**Kick-off: 100-litre-class vacuum degassing chamber**

Mould makers and small casting shops need to draw the air out of silicone, resin and plaster before pouring. We will build them a vacuum chamber with an opening lid, at a middle price, 300 a year.

**Use**
- It holds at least 90 litres and takes a container 500 mm across and 300 mm high, with 35 kg of mix.
- It works down to 1 mbar absolute. It is for vacuum only, and overpressure must not be able to build up inside.
- The operator watches the foam from above through a clear view at least 200 mm across, reads the vacuum from the front, and can let in a little air or a lot with one hand.
- With an 8 m³/h pump it reaches 10 mbar within 5 minutes. Shut off, it gains no more than 10 mbar an hour.

**Handling**
- One person works the lid with under 100 N at the handle. It must stay open by itself and must not slam either way.
- Open and empty, the chamber must not tip under a push of 150 N, backward or sideways, at the lid's top edge.
- The bay is 750 mm wide and 1,050 mm deep, lid open or shut. Height is 700 mm at most shut and 1,300 mm open. Mass is 110 kg at most.

**Neighbours**
- The pump is the customer's and has its own inlet check valve. Its reinforced hose has a bore of 12 to 13 mm.
- The air inlet takes a silencer with a G1/2 male thread.

**Surroundings**
- Workshops at 10 to 40 °C, with resin fumes and spills. Everything inside gets wiped with isopropanol.

**Maker**
- A small steel fabricator that welds by hand. There is no money for press tools or moulds; simple fixtures and other cheap tooling are all it can pay for.

**Design reasoning**

**What the atmosphere does to a pot this size**

The container is 500 mm across, and hands have to get round it, so I take a bore of 600 mm. At 360 mm deep that holds 102 litres and leaves room above a 300 mm container. Full vacuum then puts π/4 × 0.6² × 101,300 = 28.6 kN on the lid. I allow steel 0.6 of yield, which is 213 MPa in S355.

A square box would use the bay better, but a flat 5 mm wall 360 mm high, clamped all round, would see over 220 MPa. A rolled 5 mm shell sees 0.101 × 305 / 5 = 6 MPa. Buckling matters more. Treated as an endless tube with no help from its ends, the shell collapses at 2E/(1−ν²) × (t/D)³ = 0.26 MPa, 2.6 times the load. S235 is enough for it.

The flat bottom is the hard-worked plate. Freely supported at the wall, 10 mm gives 1.24 × 0.101 × 302² / 10² = 114 MPa. At 8 mm it would be 179 MPa with twice the sag. I choose 10 mm S355, 640 mm across, so that 15 mm stands outside the shell as a land for the weld.

**A wide seat for the lid, without a heavy wall**

Nothing clamps the lid. The atmosphere holds it down, and any overpressure lifts it and escapes. The seal is a silicone U pushed over the rim, which can be changed without tools. On the bare 5 mm edge, chamfered to about 4 mm, the rubber would bear nearly 4 MPa. A 10 mm wall would cure that but add about 25 kg and break the mass limit. Instead, a 25 × 5 mm band is welded inside the rim. Rim and band are faced together and leave a 9 mm flat: 28,600 / (π × 600 × 9) = 1.7 MPa. I expect the 4 mm crown to squeeze by about 0.8 mm.

**Seeing in**

A clear lid is tempting. In acrylic, at the 8 MPa I would allow, it would have to be 38 mm thick, and isopropanol crazes acrylic. So the lid is steel with a glass window. The opening is 230 mm. The pane is toughened glass, 310 × 12 mm, carried on a seal of 300 mm mean diameter: 1.24 × 0.101 × 150² / 12² = 20 MPa. I allow 24 MPa, and 10 mm glass would reach 28 MPa.

An 8 mm steel disc without any hole would already see 176 MPa, and an opening roughly doubles the stress at its edge. One 16 mm plate would do, at about 35 kg. Two 8 mm plates, a full disc with a ring welded on top, weigh 25 kg. The ring is welded round its bore and outer edge, so both plates bend as one. I estimate 120 MPa and 2.5 mm of sag, to be measured on the first lid. The ring's outline also supplies the front grip and the rear hinge tab.

A turned aluminium ring holds the pane. Its rebate is 16.2 mm deep: a 4 mm seal squeezed to 3.2, the 12 mm pane and a 1 mm cushion. The ring therefore stops metal to metal on the disc, with rubber above and below the glass. A blind thread in the 8 mm disc would be only about 5 mm long, so eight M6 screws come up from below and engage 11 mm in blind holes in the ring. The price is a bonded seal under each head.

**A 30 kg lid for one person**

A loose lid means lifting 295 N. On a plain hinge the moment is 295 × 0.38 = 112 N m, or 149 N at the grip, 753 mm from the pin. Both fail the 100 N limit. Two gas struts, 600 N extended and about 800 N compressed, act 60 mm from the pin when shut: 2 × 800 × 0.06 = 96 N m. About 20 N at the grip does the rest.

The lid opens to 95 degrees. Its centre of mass is then past the pin, and tails on the hinge lugs rest on a stop bar. Weight gives 23 N m and the struts about 35 N m, so it stays open even if the gas is lost. Closing starts at 58 / 0.753 = 77 N.

The hinge mustn't hold the lid off its gasket. The pin runs in upright slots with 1.6 mm of float, and the cheeks that carry it slide on their bolts. They are tightened while the lid lies flat on the rubber.

The open lid brings the whole centre of mass to about 180 mm behind the pot's axis. With four equal feet, toes 338 mm from the axis, a push of some 50 N would tip the chamber. The rear feet therefore reach out to 550 mm, 30 degrees either side of the rear. Backward, the pot's 610 N acts 0.44 m ahead of the toes: 610 × 0.44 / 1.17 = 229 N. Sideways the whole 906 N acts 0.26 m inside the toes: 906 × 0.26 / 1.17 = 201 N.

**Air in and out**

One welded nipple passes through the doubled part of the lid. It carries a stock G1/2 cross with the hose tail on the left, a ball valve on the right and a 63 mm gauge on top, facing forward. The quarter-turn valve can be cracked or thrown open and has a G1/2 mouth for the silencer. Everything on the nipple is bought, as are struts, bushes, pane and fasteners.

**Making 300 a year**

Laser-cut plate needs no tooling, so feet, ribs, cheeks, lugs, bottom and lid plates are all flat outlines. Shell and band are cut, rolled and welded. The lid is stress relieved and pressed flat after welding, and only then is its sealing land faced, 1 mm deep. Ribs and lugs are welded against spacer blocks. Pins, nipple and window ring are turned. The gasket is extruded and joined into a ring, and the flat seals are cut with a knife die. Weldments are powder coated inside and out. At 1 mbar that is acceptable, and it keeps rust and resin off the steel.

**Order of assembly**

1. Weld the feet to the bottom, then shell, band and ribs. Face the rim and leak test.
2. Weld ring and nipple to the disc, and the lugs under the ring. Relieve, flatten, face, drill and ream.
3. Coat both weldments. Fit gasket, bushes, manifold, gauge and window.
4. Put the pin through the lugs, lay the lid on its gasket, press the cheeks down on the pin and bolt them. Add stop bar, clips and ball studs.
5. Open the lid, draw each strut in 5 mm with a strap and clip it on.

**Check against the brief**

- Volume: met, 102 litres against 90. The container fits: 582 mm clear inside the gasket, 355 mm under the screw heads. Its 35 kg of mix are about a hundredth of the bottom's vacuum load: met.
- Full vacuum: shell, bottom and pane meet my limits by calculation. The lid, and its rear tab at an estimated 190 MPa, are to be tested.
- No overpressure: met, the lid lifts at about 1.4 mbar, which is its 40 N on the gasket over 0.283 m².
- View: met, 230 mm against 200. Gauge and one-handed valve: met.
- Pump-down: 102 litres at 133 l/min to 10 mbar takes 3.5 minutes in theory. The 8 mm hose tail will add to that; to be tested, as is reaching 1 mbar.
- Pressure rise: to be tested.
- Lid force: met by calculation, 77 N to start closing, or 82 N with struts 10% strong, before friction.
- Stays open: met. No slam: missed at the open stop, and to be tested at the shut one. With the slow struts I estimate about 1 J at the open stop. That puts some 270 MPa in the rear tab, above my 213 MPa though below yield, and loads the hinge pin close to its yield. Before release the landing must be softened, and tested, until tab and pin both stay within 0.6 of yield and ordinary struts, which some workshop will fit as spares one day, can't bend them. With no damping at all, such struts would bring about 30 J: they give 2 × 700 × 0.091 = 127 J, and raising the lid takes 295 × 0.33 = 97 J. At 213 MPa the 90 × 8 mm tab carries about 200 N m, so even a perfect buffer needs 30 / 200 = 0.15 rad, or 8 mm at the tails, and a plain rubber one about twice that. The buffer's place, stroke and stiffness, and the tab and pin to go with it, have still to be worked out. The model doesn't have this softened landing yet.
- Tipping: met, about 200 N at worst against 150.
- Size: met. 640 mm wide, of 750; 836 mm deep shut and about 930 open, of 1,050; 623 mm high shut, of 700, and about 1,170 open, of 1,300.
- Mass: met, 92 kg of 110.
- Hose and silencer: met by the hose tail and the G1/2 mouth.
- Temperature and cleaning: the gauge sets the upper limit at 60 °C, and the lower is 5 °C, so 10 to 40 °C is met but for strong struts, which could lift the shut lid at 40 °C; that is still to be settled. Wear of the coating under isopropanol is to be tested, as are coating and seals under resin fumes and spills.
- Tooling: met, without press tools or moulds. It takes weld fixtures, a knife die and the gasket's extrusion die.
- Price: not costed. Parts, welding and the special struts must be priced at 300 a year before release.

**What I accept, and what is still open**

- The struts need special slow damping, 45 mm/s and then 15 mm/s over the last 30 mm. Until the landing is softened, ordinary ones could bend the rear tab at the open stop. That risk I don't accept: it stays open until the new landing is drawn and tested.
- The shut lid presses on its gasket with only about 40 N, so the operator may have to lean on it as the pump starts. Struts 10% strong would at 40 °C lift it off: 96 × 1.1 × 1.07 = 113 N m against 112. This isn't settled; a lower strut force or a closer tolerance has to be chosen before release.
- The pump line has no valve of its own and relies on the pump's check valve.
- No metal stop limits the gasket's squeeze. After a gasket change the hinge may need setting again.
- The open lid's gauge reaches about 130 mm behind the rear toes, so the chamber can't stand against a wall.

design.py (build123d, millimetres) builds the pieces and their assembly, and ends with product, the parts list, where each made piece names the folder of its shop programs. Its other words: bodies: what moves as one, the first standing still; joins: how the copies of a body hold; joints: a tree, each at 0 in the pose drawn; holds_by: the pair that keeps a setting, or hand, or load; stops: copies that meet at the end of a range; loops: pins that close a linkage; order: each copy with the way it comes from, and how far; show: about six seconds of the product at work; carries: the load of its use; yearly: how many are made in a year; spec: the ratings, loads, sizes and flows of such a product; fills: oil, gas, sand, potting or vacuum in a vessel, not drawn.

FILE: design.py
"""Steel vacuum degassing chamber, 100 litres, with a windowed lid and a gauge manifold."""
from math import sqrt

from build123d import *


# Pot
BORE, WALL, SHELL_H = 600, 5, 360
SHELL_R, RIM_R = BORE / 2 + WALL, BORE / 2
BAND_H = 25  # a band inside the rim doubles the gasket's seat, so that the vacuum's 29 kN give 1.7 MPa
EDGE = 0.5  # chamfer on edges that meet rubber
BOTTOM_D, BOTTOM_T = 640, 10
PLATE = 8
FOOT_H, TOE_R, TOE_H, ANKLE_R, ANKLE_H, FOOT_SPLAY = 90, 338, 16, 312, 40, 45
REAR_TOE_R, REAR_ANKLE_H, REAR_SPLAY = 550, 70, 30  # the rear feet reach back under the open lid
SOLE_L, ROOT_R = 88, 190  # the sole's length and the inner end of the welded edge
GASKET_WALL, GASKET_H = 4, 22  # silicone of 50 Shore A
GASKET_GRIP = 0.5  # the slot is this much narrower than the rim
CROWN_SQUEEZE = 0.8
GASKET_W = 2 * WALL - GASKET_GRIP + 2 * GASKET_WALL

# Lid
LID_D, OPENING_D = 635, 230
LAND_BORE, LAND_DEPTH = 570, 1  # sealing land, faced when the welded lid has been pressed flat
RING_D, RING_BORE = 535, 390
GRIP_W, GRIP_R = 140, 358  # front tab
TAB_W, TAB_END = 90, 390  # rear tab, the hinge leaf
TAB_ROOT_R, TAB_CORNER_R = 10, 5
PORT_Y = 232

# Window: a polished bezel, screwed down from inside the lid, clamps the pane between its seal and a cushion
FRAME_D, FRAME_BORE, FRAME_LIP = 355, 285, 2
PANE_D, PANE_T, REBATE_D = 310, 12, 311
SEAL_D, SEAL_BORE, SEAL_T, CUSHION_T = PANE_D, 290, 4, 1  # silicone of 40 Shore A
SEAL_SQUEEZE = 0.8  # when the bezel sits on the lid
REBATE_H = SEAL_T - SEAL_SQUEEZE + PANE_T + CUSHION_T
FRAME_H = REBATE_H + FRAME_LIP
SCREWS, SCREW_R, SCREW_D, SCREW_L, SCREW_HOLE = 8, 167, 6, 20, 6.6
SCREW_PITCH, SCREW_TAPPED, SCREW_DRILLED = 1, 13, 15
BONDED_D, BONDED_BORE, BONDED_T = 10, 6.7, 1  # bonded seal under each head

# Hinge: lugs under the rear tab turn on a pin in two cheeks, which are bolted to ribs on the shell.
# Places in its plane are from the pin: x to the rear, y up.
HINGE_Y, HINGE_DROP = 395, 45  # the pin lies under the tab
PIN_D, PIN_HOLE, PIN_L, PIN_CHAMFER = 12, 12.4, 108, 1.5
FLOAT = 2 * CROWN_SQUEEZE  # vented, the struts hold the pin at the top of its slots; the vacuum can draw it down
SIDE_PLAY = 0.5
LUG_X, LUG_FRONT, LUG_R, LUG_TAIL = 30, -74, 18, 14  # LUG_X: inner faces of lugs and ribs
BUSH_D, BUSH_FLANGE, BUSH_T, BUSH_PLAY = 14, 20, 1, 0.06
RIB_T, CHEEK_R = 10, 20
CHEEK_X = LUG_X + RIB_T
BOLTS_AT = [Vector(0, -100), Vector(0, -160)]
BOLT_D, BOLT_PITCH, BOLT_L, BOLT_SLOT = 10, 1.5, 25, 11
ADJUST = 6  # the cheeks are slid down on the pin and bolted while the lid lies flat on its gasket
WASHER_D, WASHER_BORE, WASHER_T = 20, 10.5, 2  # ISO 7089 M10
CLIP_GROOVE, CLIP_D, CLIP_T, CLIP_SLOT = 9, 18.5, 1.1, 1.3  # DIN 6799
CLIP_X = CHEEK_X + PLATE + SIDE_PLAY
OPEN = 95  # 12 degrees past centre, where the lugs' tails land on the stop bar
STOP_AT = Vector(0, -55)

# Two gas struts, rods down, carry six sevenths of the shut lid's moment, balance it near 25 degrees, brake it and hold it open
STRUT_TOP, STRUT_FOOT, EAR_R = Vector(-60, -26), Vector(-60, -235), 16  # ball studs in lug and rib
STRUT_N, STRUT_L, STRUT_STROKE = 600, 304, 100
STRUT_SPEED, STRUT_OIL_SPEED, STRUT_OIL_L = 45, 15, 30  # ordered slow: mm/s in gas, and in oil at the stroke's end
STRUT_ROD, STRUT_TUBE, STRUT_BODY = 10, 22, 153
STRUT_BALL, STRUT_RISE, STRUT_HEAD, STRUT_END = 13, 13, 20, 24  # DIN 71805 sockets
STRUT_THREAD, STRUT_PITCH, STRUT_STUD_L = 8, 1.25, 16.5  # DIN 71803 studs
STRUT_SHUT, STRUT_WAY = (STRUT_FOOT - STRUT_TOP).length, (STRUT_FOOT - STRUT_TOP).normalized()

# Manifold: the valve vents on the right; the pump draws on the left, and needs its own shut-off or check valve.
# Stock fittings with ISO 228 pipe threads, turned to face the right way, then sealed and locked by anaerobic sealant.
G12, G12_PITCH, G12_DRILL = 20.955, 1.814, 19  # G1/2
G14, G14_PITCH = 13.157, 1.337  # G1/4
STUD_L, LEAD, RELIEF_D, RELIEF_W = 13, 1.3, 18.2, 3.15
HEX_AF, HEX_FACE_D, HEX_CLEAR_D, HEX_BEVEL = 24, 23, 29, 1
ARM, RUN_D, ARM_D, BEAD_D, BEAD_W, SOCKET_L = 27, 27, 26, 30, 4, 16
NIPPLE_D, NIPPLE_H, NIPPLE_BORE = 23, 12, 13
SPIGOT_D, SPIGOT_L, PORT_HOLE = 20, 2 * PLATE + 5, 20.3  # stands out under the lid for its weld
RING_PORT_HOLE = 21.2  # clears the spigot if the ring is welded a little off centre
REDUCER_H = 7
GAUGE_SEAL_D, GAUGE_SEAL_BORE, GAUGE_SEAL_T = 9.5, 5.2, 1.5  # EN 837 washer on the floor of the reducer's socket
UNION_H, UNION_BORE = 8, 10
UNION_SEAL_T, UNION_SQUEEZE = 2, 0.4
COLLAR_D, COLLAR_T = 18.4, 2.5
NUT_H, NUT_THREAD, NUT_HOLE = 19.5, STUD_L + 0.5, 14.5
NUT_DEPTH = STUD_L + UNION_SEAL_T - UNION_SQUEEZE + COLLAR_T  # the nut stops on the nipple's hexagon at that squeeze
TAIL_L, TAIL_BORE = 29, 8
BARB_D, NECK_D, NOSE_D, NOSE_L = 14.3, 13, 10.5, 3  # for hose of 12 to 13 bore
NECK_AT, NECK_W, BARB_PITCH = 5, 10, 5  # a 9 mm hose clip sits on the neck, behind two barbs

# Ball valve, about the ball's centre
VALVE_IN, VALVE_OUT, VALVE_D, VALVE_NECK_D, VALVE_NECK_H = 23, 29, 27, 14, 22
BALL_D, VALVE_BORE, STEM_D = 22, 14, 8
LEVER_W, LEVER_T, STOP_TAB_W = 15, 2, 6
LEVER_BEND, LEVER_KNEE, LEVER_TIP = (16, 23.2), (34, 45), (88, 50)

# Gauge, about its thread's shoulder: the stock EN 837 case and stud, with a window and a screwed bezel
GAUGE_D, BEZEL_D, DIAL_D, GAUGE_C = 60, 62, 57, 40.5
GAUGE_BACK, GAUGE_FRONT, DIAL_AT = 9.5, 18, 13
GAUGE_STUD, GAUGE_TIP_D, GAUGE_TIP, GAUGE_SQUARE, SWEEP = 11, 5, 2, 14, 270

# Places
SHELL_Z = FOOT_H + BOTTOM_T
RIM_Z = SHELL_Z + SHELL_H
LID_Z = RIM_Z + GASKET_WALL - CROWN_SQUEEZE - LAND_DEPTH
RING_Z = LID_Z + PLATE
PORT_Z = RING_Z + PLATE
PANE_Z = RING_Z + SEAL_T - SEAL_SQUEEZE
HINGE_Z = RING_Z - HINGE_DROP
CROSS_Z = PORT_Z + NIPPLE_H + ARM
GAUGE_Z = CROSS_Z + ARM + REDUCER_H
VALVE_X = ARM + VALVE_IN
UNION_END = ARM + UNION_H + STUD_L
TAIL_AT = UNION_END + UNION_SEAL_T - UNION_SQUEEZE

UP = (Align.CENTER, Align.CENTER, Align.MIN)
DOWN = (Align.CENTER, Align.CENTER, Align.MAX)
SCREW_PLACES = PolarLocations(SCREW_R, SCREWS, 180 / SCREWS).locations
DIAL_PLANE = Plane((0, 0, GAUGE_C), (1, 0, 0), (0, -1, 0))


def disc(d, thickness, bore=0):
    with BuildPart() as part:
        Cylinder(d / 2, thickness, align=UP)
        if bore:
            Hole(bore / 2)
    return part.part


def turned(*profile):
    with BuildPart() as part:
        with BuildSketch(Plane.XZ):
            Polygon(*profile, align=None)
        revolve(axis=Axis.Z)
    return part.part


def stud():
    """G1/2 male thread with its relief, standing on its shoulder."""
    return turned((0, 0), (RELIEF_D / 2, 0), (RELIEF_D / 2, RELIEF_W), (G12 / 2, RELIEF_W),
                  (G12 / 2, STUD_L - LEAD), (G12 / 2 - LEAD, STUD_L), (0, STUD_L))


def hex_prism(across_flats, height, bore=0):
    with BuildPart() as part:
        with BuildSketch():
            RegularPolygon(across_flats / 2, 6, major_radius=False)
        extrude(amount=height)
        if bore:
            Hole(bore / 2)
    return part.part


def hexagon(height):
    """Spanner flats, with the corners turned off at both ends."""
    face, clear = HEX_FACE_D / 2, HEX_CLEAR_D / 2
    with BuildPart() as part:
        add(hex_prism(HEX_AF, height))
        add(turned((0, 0), (face, 0), (clear, HEX_BEVEL), (clear, height - HEX_BEVEL), (face, height), (0, height)), mode=Mode.INTERSECT)
    return part.part


def make_shell():
    with BuildPart() as shell:
        add(disc(2 * SHELL_R, SHELL_H, BORE))
        chamfer(shell.edges().group_by(Axis.Z)[-1].sort_by(SortBy.RADIUS)[-1], EDGE)
    return shell.part


def make_rim_band():
    with BuildPart() as band:
        add(disc(BORE, BAND_H, BORE - 2 * WALL))
        chamfer(band.edges().group_by(Axis.Z)[-1].sort_by(SortBy.RADIUS)[0], EDGE)
    return band.part


def make_bottom():
    return disc(BOTTOM_D, BOTTOM_T)


def make_foot():
    with BuildPart() as foot:
        with BuildSketch() as outline:
            Polygon((TOE_R - SOLE_L, 0), (TOE_R, 0), (TOE_R, TOE_H), (ANKLE_R, ANKLE_H), (ANKLE_R, FOOT_H), (ROOT_R, FOOT_H), align=None)
            fillet(outline.vertices().filter_by_position(Axis.Y, 0, ANKLE_H), 4)
        extrude(amount=PLATE)
    return foot.part


def make_rear_foot():
    with BuildPart() as foot:
        with BuildSketch() as outline:
            Polygon((REAR_TOE_R - SOLE_L, 0), (REAR_TOE_R, 0), (REAR_TOE_R, TOE_H), (ANKLE_R, REAR_ANKLE_H), (ANKLE_R, FOOT_H),
                    (ROOT_R, FOOT_H), (TOE_R - SOLE_L, TOE_H), align=None)
            fillet(outline.vertices().filter_by_position(Axis.Y, 0, REAR_ANKLE_H), 4)
        extrude(amount=PLATE)
    return foot.part


def make_rim_gasket():
    with BuildPart() as gasket:
        with BuildSketch(Plane.XZ):  # a U over the rim
            with Locations((RIM_R, GASKET_WALL)):
                Rectangle(GASKET_W, GASKET_H, align=(Align.CENTER, Align.MAX))
            with Locations((RIM_R, 0)):
                Rectangle(2 * WALL - GASKET_GRIP, GASKET_H, align=(Align.CENTER, Align.MAX), mode=Mode.SUBTRACT)
        revolve(axis=Axis.Z)
    return gasket.part


def lid_blank():
    with BuildPart() as lid:
        Cylinder(LID_D / 2, PLATE, align=UP)
        Hole(OPENING_D / 2)
        with Locations((0, PORT_Y)):
            Hole(PORT_HOLE / 2)
    return lid.part


def make_lid_disc():
    with BuildPart() as lid:
        add(lid_blank())
        add(disc(LID_D, LAND_DEPTH, LAND_BORE), mode=Mode.SUBTRACT)
        with Locations(SCREW_PLACES):
            Hole(SCREW_HOLE / 2)
    return lid.part


def make_lid_ring():
    with BuildPart() as ring:
        with BuildSketch() as outline:
            Rectangle(GRIP_W, GRIP_R + 1, align=(Align.CENTER, Align.MAX))
            Circle(GRIP_R, mode=Mode.INTERSECT)
            Rectangle(TAB_W, TAB_END, align=(Align.CENTER, Align.MIN))
            Circle(RING_D / 2)
            corners = outline.vertices().filter_by_position(Axis.X, -GRIP_W, GRIP_W).sort_by_distance((0, 0, 0))
            fillet(corners[:4], TAB_ROOT_R)
            fillet(outline.vertices().sort_by_distance((0, 0, 0))[-4:], TAB_CORNER_R)
        extrude(amount=PLATE)
        Hole(RING_BORE / 2)
        with Locations((0, PORT_Y)):
            Hole(RING_PORT_HOLE / 2)
    return ring.part


def make_window_seal():
    return disc(SEAL_D, SEAL_T, SEAL_BORE)


def make_pane():
    with BuildPart() as pane:
        Cylinder(PANE_D / 2, PANE_T, align=UP)
        chamfer(pane.edges().filter_by(GeomType.CIRCLE), 0.5)
    return pane.part


def make_window_cushion():
    return disc(SEAL_D, CUSHION_T, SEAL_BORE)


def make_window_ring():
    with BuildPart() as ring:
        add(disc(FRAME_D, FRAME_H, FRAME_BORE))
        chamfer(ring.edges().group_by(Axis.Z)[-1], EDGE)
        Cylinder(REBATE_D / 2, REBATE_H, align=UP, mode=Mode.SUBTRACT)
        with Locations(SCREW_PLACES):
            Cylinder(SCREW_D / 2, SCREW_TAPPED, align=UP, mode=Mode.SUBTRACT)
            Cylinder((SCREW_D - SCREW_PITCH) / 2, SCREW_DRILLED, align=UP, mode=Mode.SUBTRACT)
    return ring.part


def make_window_screw():
    with BuildPart() as screw:
        Cylinder(5, SCREW_D, align=UP)
        Cylinder(SCREW_D / 2, SCREW_L, align=DOWN)
        with Locations((0, 0, 2.7)):
            add(hex_prism(5, SCREW_D), mode=Mode.SUBTRACT)
    return screw.part


def make_bonded_seal():
    return disc(BONDED_D, BONDED_T, BONDED_BORE)


def rib_blank():
    shell = sqrt(SHELL_R**2 - LUG_X**2) - HINGE_Y
    top, low = BOLTS_AT[0].Y + CHEEK_R, STRUT_FOOT.Y - 2 * EAR_R
    with BuildPart() as rib:
        with BuildSketch() as outline:
            Polygon((shell, low), (STRUT_FOOT.X + EAR_R, low), (CHEEK_R, BOLTS_AT[1].Y - CHEEK_R), (CHEEK_R, top), (shell, top), align=None)
            fillet(outline.vertices().sort_by(Axis.X)[2:], 10)
        extrude(amount=RIB_T)
    return rib.part


def make_hinge_rib():
    with BuildPart() as rib:
        add(rib_blank())
        with Locations(BOLTS_AT):
            Hole(BOLT_D / 2)
        with Locations(STRUT_FOOT):
            Hole(STRUT_THREAD / 2)
    return rib.part


def make_hinge_cheek():
    with BuildPart() as cheek:
        with BuildSketch():
            SlotCenterPoint(BOLTS_AT[1] / 2, (0, 0), 2 * CHEEK_R)
            SlotOverall(PIN_D + FLOAT, PIN_HOLE, rotation=90, mode=Mode.SUBTRACT)
            with Locations(BOLTS_AT):
                SlotCenterToCenter(ADJUST, BOLT_SLOT, rotation=90, mode=Mode.SUBTRACT)
        extrude(amount=PLATE)
        with Locations(STOP_AT):
            Hole(PIN_HOLE / 2)
    return cheek.part


def lug_blank():
    """The tail's edge stands upright when the lid is open, so that the pin's float doesn't move the stop."""
    edge, tip = STOP_AT.X + PIN_D / 2, STOP_AT.Y - 10
    tail = [Vector(corner).rotate(Axis.Z, OPEN) for corner in ((edge, -2 * LUG_R), (edge, tip), (edge + LUG_TAIL, tip))]
    ear = STRUT_TOP.Y - EAR_R
    with BuildPart() as lug:
        with BuildSketch() as outline:
            Polygon((LUG_FRONT, HINGE_DROP), (LUG_FRONT, ear), (LUG_R, -LUG_R), *tail, (TAB_END - HINGE_Y - PLATE, HINGE_DROP), align=None)
            fillet(outline.vertices().sort_by(Axis.Y)[:-2], 4)
        extrude(amount=PLATE)
    return lug.part


def make_hinge_lug():
    with BuildPart() as lug:
        add(lug_blank())
        Hole(BUSH_D / 2)
        with Locations(STRUT_TOP):
            Hole(STRUT_THREAD / 2)
    return lug.part


def make_hinge_bush():
    with BuildPart() as bush:
        Cylinder(BUSH_FLANGE / 2, BUSH_T, align=UP)
        Cylinder(BUSH_D / 2, PLATE, align=DOWN)
        Hole((PIN_D + BUSH_PLAY) / 2)
    return bush.part


def make_hinge_pin():
    with BuildPart() as pin:
        Cylinder(PIN_D / 2, PIN_L)
        chamfer(pin.edges().filter_by(GeomType.CIRCLE), PIN_CHAMFER)
        with Locations((0, 0, CLIP_X), (0, 0, -CLIP_X - CLIP_SLOT)):
            add(disc(CLIP_D, CLIP_SLOT, CLIP_GROOVE), mode=Mode.SUBTRACT)
    return pin.part


def make_cheek_bolt():
    with BuildPart() as bolt:
        add(hex_prism(16, 6.4))
        Cylinder(BOLT_D / 2, BOLT_L, align=DOWN)
    return bolt.part


def make_washer():
    return disc(WASHER_D, WASHER_T, WASHER_BORE)


def make_clip():
    with BuildPart() as clip:
        add(disc(CLIP_D, CLIP_T, CLIP_GROOVE))
        Box(CLIP_D, 0.85 * CLIP_GROOVE, CLIP_T, align=(Align.MIN, Align.CENTER, Align.MIN), mode=Mode.SUBTRACT)
    return clip.part


def make_strut_stud():
    with BuildPart() as ball_stud:
        add(hex_prism(11, 4.5))
        Cylinder(3.5, STRUT_RISE, align=UP)
        Cylinder(STRUT_THREAD / 2, STRUT_STUD_L, align=DOWN)
        with Locations((0, 0, STRUT_RISE)):
            Sphere(STRUT_BALL / 2)
    return ball_stud.part


def make_stud_nut():
    return hex_prism(13, 4, STRUT_THREAD)


def strut_end(d, length):
    """A ball socket about its ball, open toward -z, with its tube or rod along x."""
    with BuildPart() as end:
        with Locations((0, 0, -4)):
            Cylinder(STRUT_HEAD / 2, STRUT_BALL, align=UP)
        fillet(end.edges().group_by(Axis.Z)[-1], 2)
        with BuildSketch(Plane.YZ):
            Circle(STRUT_BALL / 2)
        extrude(amount=STRUT_END)
        with BuildSketch(Plane.YZ.offset(STRUT_END)):
            Circle(d / 2)
        extrude(amount=length)
        Sphere(STRUT_BALL / 2 + 0.1, mode=Mode.SUBTRACT)
        Cylinder(STRUT_BALL / 2 + 0.1, STRUT_BALL, align=DOWN, mode=Mode.SUBTRACT)  # a wire clip, not drawn, shuts this mouth
    return end.part


def make_strut_tube():
    with BuildPart() as tube:
        add(strut_end(STRUT_TUBE, STRUT_BODY))
        fillet(tube.edges().filter_by(GeomType.CIRCLE).group_by(SortBy.RADIUS)[-1], 3)
        with BuildSketch(Plane.YZ.offset(STRUT_END + STRUT_BODY)):
            Circle(STRUT_ROD / 2 + 0.1)
        extrude(amount=6 - STRUT_BODY, mode=Mode.SUBTRACT)
    return tube.part


def make_strut_rod():
    return strut_end(STRUT_ROD, STRUT_L - STRUT_STROKE - 2 * STRUT_END - 8)


def make_port_nipple():
    with BuildPart() as nipple:
        with Locations((0, 0, -SPIGOT_L)):
            Cylinder(SPIGOT_D / 2, SPIGOT_L, align=UP)
        chamfer(nipple.edges().sort_by(Axis.Z)[0], EDGE)
        Cylinder(NIPPLE_D / 2, NIPPLE_H, align=UP)
        with Locations((0, 0, NIPPLE_H)):
            add(stud())
        Hole(NIPPLE_BORE / 2)
    return nipple.part


MOUTHS = [Rot(0, angle, 0) for angle in (0, 90, 180, 270)]


def cross_body():
    with BuildPart() as body:
        Cylinder(RUN_D / 2, 2 * ARM, rotation=(0, 0, 90))
        Cylinder(ARM_D / 2, 2 * ARM, rotation=(0, 90, 0))
        fillet(body.edges(Select.NEW), 2)
        with Locations(*[mouth * Pos(0, 0, ARM - BEAD_W) for mouth in MOUTHS]):
            add(turned((0, -1), (ARM_D / 2, -1), (BEAD_D / 2, 1), (BEAD_D / 2, BEAD_W - 1), (BEAD_D / 2 - 1, BEAD_W), (0, BEAD_W)))
    return body.part


def make_cross():
    with BuildPart() as cross:
        add(cross_body())
        with Locations(*[mouth * Pos(0, 0, ARM) for mouth in MOUTHS]):
            CounterBoreHole(G12_DRILL / 2, G12 / 2, SOCKET_L, ARM)
    return cross.part


def make_reducer():
    with BuildPart() as reducer:
        add(hexagon(REDUCER_H))
        add(stud(), rotation=(180, 0, 0))
        with Locations((0, 0, REDUCER_H)):
            CounterBoreHole(GAUGE_SEAL_BORE / 2, G14 / 2, GAUGE_STUD + GAUGE_SEAL_T)
    return reducer.part


def make_gauge_seal():
    return disc(GAUGE_SEAL_D, GAUGE_SEAL_T, GAUGE_SEAL_BORE)


def make_union_nipple():
    with BuildPart() as union:
        add(hexagon(UNION_H))
        with Locations(Rot(180, 0, 0), Pos(0, 0, UNION_H)):
            add(stud())
        Hole(UNION_BORE / 2)
    return union.part


def make_union_seal():
    return disc(COLLAR_D, UNION_SEAL_T, UNION_BORE)


def make_union_nut():
    with BuildPart() as nut:
        add(hexagon(NUT_H))
        Cylinder(G12 / 2, NUT_THREAD, align=UP, mode=Mode.SUBTRACT)
        Cylinder(G12_DRILL / 2, NUT_DEPTH, align=UP, mode=Mode.SUBTRACT)
        Hole(NUT_HOLE / 2)
    return nut.part


def make_hose_tail():
    bore, collar, barb, neck, nose = (d / 2 for d in (TAIL_BORE, COLLAR_D, BARB_D, NECK_D, NOSE_D))
    first, second = NECK_AT + NECK_W, NECK_AT + NECK_W + BARB_PITCH
    return turned((bore, 0), (collar, 0), (collar, COLLAR_T), (barb, COLLAR_T), (barb, NECK_AT), (neck, NECK_AT),
                  (neck, first), (barb, first), (neck, second), (barb, second), (nose, TAIL_L - NOSE_L), (nose, TAIL_L), (bore, TAIL_L))


def make_valve_body():
    along = Rot(0, 90, 0) * Rot(0, 0, 30)
    with BuildPart() as body:
        Cylinder(VALVE_D / 2, 32, rotation=(0, 90, 0))
        chamfer(body.edges().filter_by(GeomType.CIRCLE), 2)
        with Locations(Pos(-VALVE_IN, 0, 0) * along):
            add(hexagon(8))
            add(stud(), rotation=(180, 0, 0))
        with Locations(Pos(VALVE_OUT - 14, 0, 0) * along):
            add(hexagon(14))
        Cylinder(VALVE_NECK_D / 2, VALVE_NECK_H, align=UP)
        with Locations(*[Rot(0, 0, turn) * Pos(-6.5, side * (STOP_TAB_W + 3) / 2, VALVE_NECK_H - 3) for turn, side in ((0, -1), (-90, 1))]):
            Box(7, 3, 6)  # stops for the lever's tab
        with Locations(Pos(-10, 0, 0) * Rot(90, 0, 0)):
            add(disc(8, VALVE_D / 2 + 3, 4))  # boss for a seal wire
        with Locations(Pos(VALVE_OUT, 0, 0) * along):
            CounterBoreHole(VALVE_BORE / 2, G12 / 2, STUD_L + 1)
        Sphere(BALL_D / 2 + 0.05, mode=Mode.SUBTRACT)
        Cylinder(STEM_D / 2 + 0.05, VALVE_NECK_H, align=UP, mode=Mode.SUBTRACT)
    return body.part


def strip(points, thickness, width, radius):
    """A cranked bar in the XZ plane, along its middle line."""
    with BuildPart() as part:
        with BuildLine() as path:
            FilletPolyline([(x, 0, z) for x, z, *_ in points], radius=radius)
        with BuildSketch(Plane(path.wire() @ 0, (0, 1, 0), path.wire() % 0)):
            RectangleRounded(width, thickness, 0.35 * thickness)
        sweep(path=path.wire())
    return part.part


def make_valve_lever():
    """Ball, stem, lever and nut, which turn as one."""
    level = LEVER_BEND[1]
    with BuildPart() as lever:
        Sphere(BALL_D / 2)
        Cylinder(STEM_D / 2, level + 11, align=UP)
        Cylinder(VALVE_BORE / 2, BALL_D, rotation=(0, 90, 0), mode=Mode.SUBTRACT)
        add(strip([(-9.5, level), LEVER_BEND, LEVER_KNEE, LEVER_TIP], LEVER_T, LEVER_W, 8))
        with Locations((-8.5, 0, level - 4)):
            Box(LEVER_T, STOP_TAB_W, 8)
        with BuildSketch(Plane.XY.offset(level + LEVER_T / 2)):
            RegularPolygon(6, 6, major_radius=False)
        extrude(amount=6)
    return lever.part


def make_valve_sleeve():
    bend, knee, tip = map(Vector, (LEVER_BEND, LEVER_KNEE, LEVER_TIP))
    with BuildPart() as sleeve:
        add(strip([(bend + knee) / 2, knee, tip + (tip - knee).normalized() * 2.5], LEVER_T + 3, LEVER_W + 3, 8))
        fillet(sleeve.faces().sort_by(Axis.X)[-1].edges(), 1.5)
        add(make_valve_lever(), mode=Mode.SUBTRACT)
    return sleeve.part


def make_gauge_stem():
    with BuildPart() as stem:
        Box(GAUGE_SQUARE, GAUGE_SQUARE, GAUGE_C, align=UP)
        with Locations(DIAL_PLANE):
            Cylinder(GAUGE_D / 2, GAUGE_D, mode=Mode.SUBTRACT)
        with Locations((0, 0, -GAUGE_STUD)):
            add(disc(G14, GAUGE_STUD, GAUGE_TIP_D / 2))
            add(disc(GAUGE_TIP_D, GAUGE_TIP, GAUGE_TIP_D / 2), rotation=(180, 0, 0))
    return stem.part


def make_gauge_case():
    with BuildPart() as case:
        with BuildSketch(DIAL_PLANE.offset(-GAUGE_BACK)):
            Circle(GAUGE_D / 2)
        extrude(amount=GAUGE_BACK + GAUGE_FRONT)
        with BuildSketch(DIAL_PLANE.offset(GAUGE_FRONT)):
            Circle(BEZEL_D / 2)
        extrude(amount=-11)
        ends = case.edges().group_by(Axis.Y)
        fillet(ends[0] + ends[-1], 1.5)
        with Locations((0, 7 - GAUGE_FRONT, GAUGE_C)):
            Cylinder(2.5, BEZEL_D + 4, rotation=(0, 90, 0))  # heads of the bezel's two screws
        with BuildSketch(DIAL_PLANE.offset(DIAL_AT)):
            Circle(DIAL_D / 2)
        extrude(amount=GAUGE_FRONT, mode=Mode.SUBTRACT)
        add(make_gauge_cover(), mode=Mode.SUBTRACT)
    return case.part


def make_gauge_dial():
    with BuildPart() as dial:
        with BuildSketch(DIAL_PLANE.offset(DIAL_AT)):
            Circle(DIAL_D / 2)
            for ticks, length, width in (51, 2, 0.3), (6, 4, 0.7):
                with PolarLocations(DIAL_D / 2 - 2 - length / 2, ticks, 90 - SWEEP / 2, SWEEP, endpoint=True):
                    Rectangle(length, width, mode=Mode.SUBTRACT)
        extrude(amount=0.5)
        with BuildSketch(DIAL_PLANE.offset(DIAL_AT)):
            with Locations((-5, -16), (5, -16)):
                Circle(1.5)  # heads of the dial's two screws
        extrude(amount=1.5)
    return dial.part


def make_gauge_pointer():
    with BuildPart() as pointer:
        with BuildSketch(DIAL_PLANE.offset(DIAL_AT + 0.7)):
            Circle(2.5)
            with Locations(Rot(0, 0, -SWEEP / 2)):
                Polygon((-2.5, -13), (2.5, -13), (1, -6), (0.3, 25), (-0.3, 25), (-1, -6), align=None)
        extrude(amount=0.5)
    return pointer.part


def make_gauge_cover():
    with BuildPart() as cover:
        with BuildSketch(DIAL_PLANE.offset(GAUGE_FRONT - 1)):
            Circle(DIAL_D / 2 + 1)
        extrude(amount=-1.5)
    return cover.part


if __name__ == "__main__":
    foot, rear_foot, rib, cheek, lug = make_foot(), make_rear_foot(), make_hinge_rib(), make_hinge_cheek(), make_hinge_lug()
    pin, bush, bolt, washer, clip = make_hinge_pin(), make_hinge_bush(), make_cheek_bolt(), make_washer(), make_clip()
    ball_stud, nut, tube, rod = make_strut_stud(), make_stud_nut(), make_strut_tube(), make_strut_rod()
    screw, bonded_seal = make_window_screw(), make_bonded_seal()
    on_edge, over = Pos(0, PLATE / 2) * Rot(90, 0, 0), Rot(180, 0, 0)
    hinge = Plane.YZ.location * Pos(HINGE_Y, HINGE_Z)
    lean = Vector(1, 0).get_signed_angle(STRUT_WAY, Vector(0, 0, 1))

    def both_sides(x, *places, turn=0):
        """Left and right of the hinge's middle, with z outward."""
        return [hinge * Pos(at) * Rot(0, 0, turn) * side * Pos(0, 0, x) for at in places for side in (over, Rot())]

    hose = Pos(0, PORT_Y, CROSS_Z) * Rot(0, -90, 0) * Rot(0, 0, 30)
    valve = Pos(VALVE_X, PORT_Y, CROSS_Z)
    gauge = Pos(0, PORT_Y, GAUGE_Z)
    assembly = Compound(children=[
        Pos(0, 0, FOOT_H) * make_bottom(),  # Bottom-1
        *[Rot(0, 0, splay - 90) * on_edge * foot for splay in (-FOOT_SPLAY, FOOT_SPLAY)],  # Foot
        *[Rot(0, 0, 90 - splay) * on_edge * rear_foot for splay in (-REAR_SPLAY, REAR_SPLAY)],  # Rear foot
        Pos(0, 0, SHELL_Z) * make_shell(),  # Shell-1
        Pos(0, 0, RIM_Z - BAND_H) * make_rim_band(),  # Rim band-1
        Pos(0, 0, RIM_Z) * make_rim_gasket(),  # Rim gasket-1
        *[hinge * Pos(0, 0, x) * rib for x in (-CHEEK_X, LUG_X)],  # Hinge rib
        *[hinge * Pos(0, 0, x) * cheek for x in (-CHEEK_X - PLATE, CHEEK_X)],  # Hinge cheek
        *[place * washer for place in both_sides(CHEEK_X + PLATE, *BOLTS_AT)],  # Washer
        *[place * bolt for place in both_sides(CHEEK_X + PLATE + WASHER_T, *BOLTS_AT)],  # Cheek bolt
        hinge * pin,  # Hinge pin-1
        hinge * Pos(STOP_AT) * pin,  # Stop bar-1
        *[place * clip for place in both_sides(CLIP_X, Vector(), STOP_AT)],  # Clip
        Pos(0, 0, LID_Z) * make_lid_disc(),  # Lid disc-1
        Pos(0, 0, RING_Z) * make_lid_ring(),  # Lid ring-1
        *[hinge * Pos(0, 0, x) * lug for x in (-LUG_X - PLATE, LUG_X)],  # Hinge lug
        *[place * bush for place in both_sides(LUG_X + PLATE, Vector())],  # Hinge bush
        *[place * over * ball_stud for place in both_sides(LUG_X, STRUT_TOP, STRUT_FOOT)],  # Strut stud
        *[place * nut for place in both_sides(LUG_X + PLATE, STRUT_TOP) + both_sides(CHEEK_X, STRUT_FOOT)],  # Stud nut
        *[place * over * tube for place in both_sides(LUG_X - STRUT_RISE, STRUT_TOP, turn=lean)],  # Strut tube
        *[place * over * rod for place in both_sides(LUG_X - STRUT_RISE, STRUT_FOOT, turn=lean + 180)],  # Strut rod
        Pos(0, 0, RING_Z) * make_window_seal(),  # Window seal-1
        Pos(0, 0, PANE_Z) * make_pane(),  # Pane-1
        Pos(0, 0, PANE_Z + PANE_T) * make_window_cushion(),  # Window cushion-1
        Pos(0, 0, RING_Z) * make_window_ring(),  # Window ring-1
        *[Pos(0, 0, LID_Z) * place * over * bonded_seal for place in SCREW_PLACES],  # Bonded seal
        *[Pos(0, 0, LID_Z - BONDED_T) * place * over * screw for place in SCREW_PLACES],  # Window screw
        Pos(0, PORT_Y, PORT_Z) * make_port_nipple(),  # Port nipple-1
        Pos(0, PORT_Y, CROSS_Z) * make_cross(),  # Cross-1
        Pos(0, PORT_Y, CROSS_Z + ARM) * make_reducer(),  # Reducer-1
        hose * Pos(0, 0, ARM) * make_union_nipple(),  # Union nipple-1
        hose * Pos(0, 0, UNION_END) * make_union_seal(),  # Union seal-1
        hose * Pos(0, 0, TAIL_AT) * make_hose_tail(),  # Hose tail-1
        hose * Pos(0, 0, ARM + UNION_H) * make_union_nut(),  # Union nut-1
        valve * make_valve_body(),  # Valve body-1
        valve * make_valve_lever(),  # Valve lever-1
        valve * make_valve_sleeve(),  # Valve sleeve-1
        gauge * Pos(0, 0, -GAUGE_STUD - GAUGE_SEAL_T) * make_gauge_seal(),  # Gauge seal-1
        gauge * make_gauge_stem(),  # Gauge stem-1
        gauge * make_gauge_case(),  # Gauge case-1
        gauge * make_gauge_dial(),  # Gauge dial-1
        gauge * make_gauge_pointer(),  # Gauge pointer-1
        gauge * make_gauge_cover(),  # Gauge cover-1
    ])


def made(folder, material, finish, *threads):
    return {"folder": folder, "material": material, "finish": finish, **({"threads": threads} if threads else {})}


def thread(male, start, end, axis=(0, 0, 1), d=G12, pitch=G12_PITCH):
    return {"male": male, "d": d, "pitch": pitch, "from": [start * a for a in axis], "to": [end * a for a in axis]}


def tapped(at, depth, d, pitch):
    return {"male": False, "d": d, "pitch": pitch, "from": list(at), "to": list(at + (0, 0, depth))}


def bought(name, material, finish, grams, *threads):
    return {"bought": name, "material": material, "finish": finish, "grams": grams, **({"threads": threads} if threads else {})}


def by_hinge(at, side):
    return [side * (LUG_X - STRUT_RISE), HINGE_Y + at.X, HINGE_Z + at.Y]


def copies(name, count):
    return [f"{name}-{n + 1}" for n in range(count)]


def put(names, way, travel):
    return {"put": names, "from": way, "travel": travel}


S235, S355, STAINLESS = "mild steel S235", "structural steel S355", "stainless steel 304"
ALUMINIUM, SILICONE = "aluminium 6061-T6", "silicone"
BLACK, RED = "#141516 paint", "#96302a paint"
VALVE = "ball valve G1/2, male to female, lever, DN 15, PTFE seats, 30 bar"
GAUGE = "vacuum gauge 63, -1 to 0 bar, class 1.6, G1/4 below"
STRUT = (f"gas spring {STRUT_ROD}/{STRUT_TUBE}, stroke {STRUT_STROKE}, length {STRUT_L}, {STRUT_N} N, damped to {STRUT_SPEED} mm/s "
         f"and over the last {STRUT_OIL_L} mm to {STRUT_OIL_SPEED} mm/s, clip-on sockets without studs")
VALVE_PARTS = ["Valve body-1", "Valve lever-1", "Valve sleeve-1"]
GAUGE_PARTS = ["Gauge stem-1", "Gauge case-1", "Gauge dial-1", "Gauge cover-1", "Gauge pointer-1"]
SIDES = {1: -1, 2: 1}  # the left and the right copy
ABOVE, BELOW, LEFT, RIGHT, BEHIND = [0, 0, 1], [0, 0, -1], [-1, 0, 0], [1, 0, 0], [0, 1, 0]
IN_CHAMBER = [0, PORT_Y, PORT_Z - SPIGOT_L + 2]

product = {
    "name": "Round vacuum chamber, 100 litres",
    "yearly": 300,
    "pieces": {
        "Bottom": made("bottom", S355, BLACK),
        "Foot": made("foot", S355, BLACK),
        "Rear foot": made("rear_foot", S355, BLACK),
        "Shell": made("shell", S235, BLACK),
        "Rim band": made("rim_band", S235, BLACK),
        "Rim gasket": made("rim_gasket", SILICONE, "#e2e4e6 plastic"),  # bare silicone, coloured through
        "Hinge rib": made("hinge_rib", S355, BLACK, tapped(STRUT_FOOT, RIB_T, STRUT_THREAD, STRUT_PITCH),
                          *[tapped(at, RIB_T, BOLT_D, BOLT_PITCH) for at in BOLTS_AT]),
        "Hinge cheek": made("hinge_cheek", S355, BLACK),
        "Hinge pin": made("hinge_pin", STAINLESS, "stainless steel"),
        "Stop bar": made("hinge_pin", STAINLESS, "stainless steel"),
        "Cheek bolt": {"bought": f"ISO4017 M{BOLT_D}x{BOLT_L}"},
        "Washer": {"bought": f"ISO7089 M{BOLT_D}"},
        "Clip": {"bought": f"DIN6799 {CLIP_GROOVE}"},
        "Hinge bush": bought("flanged composite bush 12 x 14 x 9, flange 20", "mild steel strip with sintered bronze and PTFE lining", "tin-plated steel", 4),
        "Strut stud": bought(f"ball stud DIN 71803 C{STRUT_BALL}, M{STRUT_THREAD}", "zinc steel", "zinc steel", 20,
                             thread(True, 0, -STRUT_STUD_L, d=STRUT_THREAD, pitch=STRUT_PITCH)),
        "Stud nut": {"bought": f"ISO4035 M{STRUT_THREAD}"},
        "Strut tube": bought(STRUT, S235, "black paint", 153),
        "Strut rod": bought(STRUT, "steel C35", "chrome", 118),
        "Lid disc": made("lid_disc", S355, RED),
        "Lid ring": made("lid_ring", S355, RED),
        "Hinge lug": made("hinge_lug", S355, RED, tapped(STRUT_TOP, PLATE, STRUT_THREAD, STRUT_PITCH)),
        "Window seal": made("window_seal", SILICONE, "#96403a plastic"),  # bare silicone, coloured through
        "Window cushion": made("window_cushion", SILICONE, "#96403a plastic"),
        "Pane": bought(f"toughened glass disc {PANE_D} x {PANE_T}, ground edge", "toughened glass", "clear", 2270),
        "Window ring": made("window_ring", ALUMINIUM, "polished aluminium",
                            *[tapped(place.position, SCREW_TAPPED, SCREW_D, SCREW_PITCH) for place in SCREW_PLACES]),
        "Window screw": {"bought": f"ISO4762 M{SCREW_D}x{SCREW_L}", "material": STAINLESS, "finish": "stainless steel"},
        "Bonded seal": bought(f"bonded seal M{SCREW_D}, {BONDED_BORE} x {BONDED_D} x {BONDED_T}, stainless ring, FKM lip", STAINLESS, "stainless steel", 0.3),
        "Port nipple": made("port_nipple", S355, RED, thread(True, NIPPLE_H + RELIEF_W, NIPPLE_H + STUD_L)),
        "Cross": bought("pipe cross G1/2, female, forged brass, nickel plated", "brass", "nickel", 165,
                        *[thread(False, ARM, ARM - SOCKET_L, way) for way in (ABOVE, BELOW, LEFT, RIGHT)]),
        "Reducer": bought("gauge adapter G1/2 male to G1/4 female, EN 837 socket", "brass", "nickel", 48, thread(True, -RELIEF_W, -STUD_L),
                          thread(False, REDUCER_H, REDUCER_H - GAUGE_STUD - GAUGE_SEAL_T, d=G14, pitch=G14_PITCH)),
        "Gauge seal": bought("gauge sealing washer EN 837, G1/4, copper", "copper", "copper", 0.7),
        "Union nipple": bought("hexagon nipple G1/2, flat faced", STAINLESS, "blackened steel", 76,
                               thread(True, -RELIEF_W, -STUD_L), thread(True, UNION_H + RELIEF_W, UNION_H + STUD_L)),
        "Union seal": bought(f"union washer G1/2, {COLLAR_D} x {UNION_BORE} x {UNION_SEAL_T}, NBR", "rubber NBR", "black rubber", 0.5),
        "Hose tail": bought("hose tail 13 with flat collar, for a G1/2 union nut", "brass", "nickel", 23),
        "Union nut": bought("union nut G1/2", "brass", "nickel", 31, thread(False, 0, NUT_THREAD)),
        "Valve body": {"bought": VALVE, "material": "brass", "finish": "nickel", "grams": 140,
                       "threads": [thread(True, VALVE_IN + RELIEF_W, VALVE_IN + STUD_L, LEFT), thread(False, VALVE_OUT, VALVE_OUT - STUD_L - 1, RIGHT)]},
        "Valve lever": {"bought": VALVE, "material": "steel", "finish": "zinc steel", "grams": 65},
        "Valve sleeve": {"bought": VALVE, "material": "PVC", "finish": "#c0281e plastic", "grams": 5},
        "Gauge stem": {"bought": GAUGE, "material": "brass", "finish": "brass", "grams": 26, "threads": [thread(True, 0, -GAUGE_STUD, d=G14, pitch=G14_PITCH)]},
        "Gauge case": {"bought": GAUGE, "material": S235, "finish": "black paint", "grams": 89},
        "Gauge dial": {"bought": GAUGE, "material": "aluminium", "finish": "white paint", "grams": 4},
        "Gauge pointer": {"bought": GAUGE, "material": "aluminium", "finish": "black paint", "grams": 0.4},
        "Gauge cover": {"bought": GAUGE, "material": "acrylic", "finish": "clear", "grams": 5},
    },
    "bodies": {
        "pot": ["Bottom-1"],  # the pin and its clips count with the pot, but are free to float
        "lid": ["Lid disc-1", "Lid ring-1", *copies("Hinge lug", 2), *copies("Hinge bush", 2), *copies("Strut stud", 2), *copies("Stud nut", 2),
                "Window seal-1", "Pane-1", "Window cushion-1", "Window ring-1", *copies("Bonded seal", SCREWS), *copies("Window screw", SCREWS),
                "Port nipple-1", "Cross-1", "Reducer-1", "Union nipple-1", "Union seal-1", "Hose tail-1", "Union nut-1", "Valve body-1",
                "Gauge seal-1", *GAUGE_PARTS[:-1]],
        **{f"{part} {n}": [f"Strut {part}-{n}"] for n in SIDES for part in ("tube", "rod")},
        "lever": VALVE_PARTS[1:],
        "pointer": ["Gauge pointer-1"],
    },
    "joins": [  # the welds are MAG fillets of 4 to 5, whose beads are not drawn
        ["Shell-1", "Bottom-1", "weld"],  # tight all round
        *[[name, "Bottom-1", "weld"] for name in copies("Foot", 2) + copies("Rear foot", 2)],
        ["Rim band-1", "Shell-1", "weld"],  # stitched along its lower edge, so that the lap traps no air
        *[[name, "Shell-1", "weld"] for name in copies("Hinge rib", 2)],  # bolted to a spacer block for welding, like the lugs
        ["Lid ring-1", "Lid disc-1", "weld"],  # all round the bore and the outer edge, so that the two plates bend as one
        ["Port nipple-1", "Lid disc-1", "weld"],  # tight, on the vacuum side
        *[[name, "Lid ring-1", "weld"] for name in copies("Hinge lug", 2)],
        *[[f"Hinge bush-{n}", f"Hinge lug-{n}", "press"] for n in SIDES],  # sold oversize for an H7 seat
        ["Rim gasket-1", "Shell-1", "press"],  # pushed on by hand, and held by its lips
        *[[name, "Cross-1", "glue"] for name in ("Port nipple-1", "Reducer-1", "Union nipple-1", "Valve body-1")],  # anaerobic thread sealant
    ],
    "joints": [
        {"name": "lid", "type": "hinge", "on": "pot", "moves": "lid", "at": [0, HINGE_Y, HINGE_Z], "axis": LEFT, "range": [0, OPEN],
         "holds_by": ["Strut tube-1", "Strut rod-1"]},  # both struts hold it; the axis also floats
        *[{"name": f"strut swing {n}", "type": "hinge", "on": "lid", "moves": f"tube {n}", "at": by_hinge(STRUT_TOP, side), "axis": RIGHT}
          for n, side in SIDES.items()],
        *[{"name": f"strut stroke {n}", "type": "slide", "on": f"tube {n}", "moves": f"rod {n}", "at": by_hinge(STRUT_FOOT, side),
           "axis": [0, STRUT_WAY.X, STRUT_WAY.Y], "range": [STRUT_L - STRUT_STROKE - STRUT_SHUT, STRUT_L - STRUT_SHUT]} for n, side in SIDES.items()],
        {"name": "valve", "type": "hinge", "on": "lid", "moves": "lever", "at": [VALVE_X, PORT_Y, CROSS_Z], "axis": BELOW, "range": [0, 90],
         "holds_by": ["Valve body-1", "Valve lever-1"]},  # by the friction of the seats, which are not drawn
        {"name": "gauge", "type": "hinge", "on": "lid", "moves": "pointer", "at": [0, PORT_Y - DIAL_AT, GAUGE_Z + GAUGE_C], "axis": BEHIND,
         "range": [-SWEEP, 0], "holds_by": "load"},
    ],
    "loops": [{"between": [f"rod {n}", "pot"], "at": by_hinge(STRUT_FOOT, side), "axis": RIGHT} for n, side in SIDES.items()],
    "stops": [
        {"joint": "lid", "at": 0, "between": ["Lid disc-1", "Rim gasket-1"]},
        {"joint": "lid", "at": OPEN, "between": ["Hinge lug-1", "Stop bar-1"]},  # both lugs land
        *[{"joint": "valve", "at": angle, "between": ["Valve lever-1", "Valve body-1"]} for angle in (0, 90)],
    ],
    "order": [  # each weldment is faced and coated before rubber, glass or a fitting goes on
        {"put": ["Bottom-1"]},
        put(copies("Foot", 2) + copies("Rear foot", 2), BELOW, 30),
        put(["Shell-1"], ABOVE, 30),
        put(["Rim band-1"], ABOVE, 40),
        put(["Hinge rib-1"], BEHIND, 40),
        put(["Hinge rib-2"], BEHIND, 40),
        put(["Rim gasket-1"], ABOVE, 40),
        {"group": "lid", "steps": [
            {"put": ["Lid disc-1"]},
            put(["Lid ring-1"], ABOVE, 30),
            put(["Hinge lug-1", "Hinge lug-2"], BELOW, 30),
            put(["Port nipple-1"], ABOVE, 40),
            *[put([f"Hinge bush-{n}"], [side, 0, 0], 20) for n, side in SIDES.items()],
            {"group": "manifold", "steps": [
                {"put": ["Cross-1"]},
                put(VALVE_PARTS, RIGHT, 30),
                put(["Union nipple-1"], LEFT, 30),
                put(["Union seal-1"], LEFT, 30),
                put(["Hose tail-1"], LEFT, 30),
                put(["Union nut-1"], LEFT, 50),
                put(["Reducer-1"], ABOVE, 30),
            ]},
            put(["@manifold"], ABOVE, 30),
            put(["Gauge seal-1"], ABOVE, 30),
            put(GAUGE_PARTS, ABOVE, 30),
            *[put([name], ABOVE, 180) for name in ("Window seal-1", "Pane-1", "Window cushion-1", "Window ring-1")],
            put(copies("Bonded seal", SCREWS), BELOW, 30),
            put(copies("Window screw", SCREWS), BELOW, 30),
            put(["Hinge pin-1"], RIGHT, 120),
        ]},
        put(["@lid"], ABOVE, 60),
        *[put([f"Hinge cheek-{n}"], [side, 0, 0], 30) for n, side in SIDES.items()],
        *[put([f"{name}-{n}", f"{name}-{n + 2}"], [side, 0, 0], 30) for name in ("Washer", "Cheek bolt") for n, side in SIDES.items()],
        put(["Stop bar-1"], RIGHT, 120),
        put(copies("Clip", 4), [0, -1, 0], 20),
        *[put([f"Strut stud-{n}", f"Strut stud-{n + 2}"], [-side, 0, 0], 18) for n, side in SIDES.items()],
        *[put([f"Stud nut-{n}", f"Stud nut-{n + 2}"], [side, 0, 0], 20) for n, side in SIDES.items()],
        # the struts are clipped on with the lid open, where they are nearly at full length
        *[{"put": [f"Strut tube-{n}", f"Strut rod-{n}"], "path": [[-11.5 * side, 0, 0], [0, 25, 0], [0, 0, -70], [0, 130, 0]]}
          for n, side in SIDES.items()],
    ],
    "show": [
        {"move": {"valve": 90}, "seconds": 0.7},
        {"move": {"gauge": -SWEEP}, "seconds": 1.1},
        {"move": {"valve": 0}, "seconds": 0.6},
        {"move": {"gauge": 0}, "seconds": 0.7},
        {"move": {"lid": OPEN}, "seconds": 1.6},
        {"move": {"lid": 0}, "seconds": 1.6},
    ],
    "carries": [{"on": ["Bottom-1"], "newtons": 400}],  # a bucket with 25 litres of mix
    "fills": [{"in": "Shell-1", "of": "vacuum", "litres": 100}],
    "spec": {
        "size": [640, 836, 623],
        "grams": 92400,
        "vacuum": ["Shell-1", "Bottom-1", "Lid disc-1", "Pane-1"],
        "mbar": 1,
        "range_c": [5, 60],
        "wetted": ["Shell-1", "Rim band-1", "Bottom-1", "Lid disc-1", "Pane-1", "Rim gasket-1", "Window seal-1", "Port nipple-1", "Cross-1",
                   "Reducer-1", "Union nipple-1", "Union seal-1", "Hose tail-1", "Valve body-1", "Gauge seal-1", "Gauge stem-1",
                   *copies("Bonded seal", SCREWS), *copies("Window screw", SCREWS)],
        "meets": ["air", "water vapour", "resin fumes"],
        "mates": [
            ["Valve body-1", "G1/2", [VALVE_X + VALVE_OUT, PORT_Y, CROSS_Z], RIGHT],
            ["Reducer-1", "G1/4", [0, PORT_Y, GAUGE_Z], ABOVE],
            ["Port nipple-1", "G1/2", [0, PORT_Y, PORT_Z + NIPPLE_H + STUD_L], ABOVE],
            ["Hose tail-1", "hose 12", [-TAIL_AT - TAIL_L, PORT_Y, CROSS_Z], LEFT],
        ],
        "loads": [{"in": "Shell-1", "bar": -1}, {"joint": "valve", "newtons": 50}, {"joint": "lid", "newtons": 200}],
        "flows": [
            {"of": "air", "bar": -1, "in": IN_CHAMBER, "out": [2 - TAIL_AT - TAIL_L, PORT_Y, CROSS_Z], "bore": 7},
            {"of": "air", "bar": -1, "in": [VALVE_X + VALVE_OUT - 2, PORT_Y, CROSS_Z], "out": IN_CHAMBER,
             "open": {"valve": 0}, "shut": {"valve": 90}, "bore": 12},
        ],
    },
}
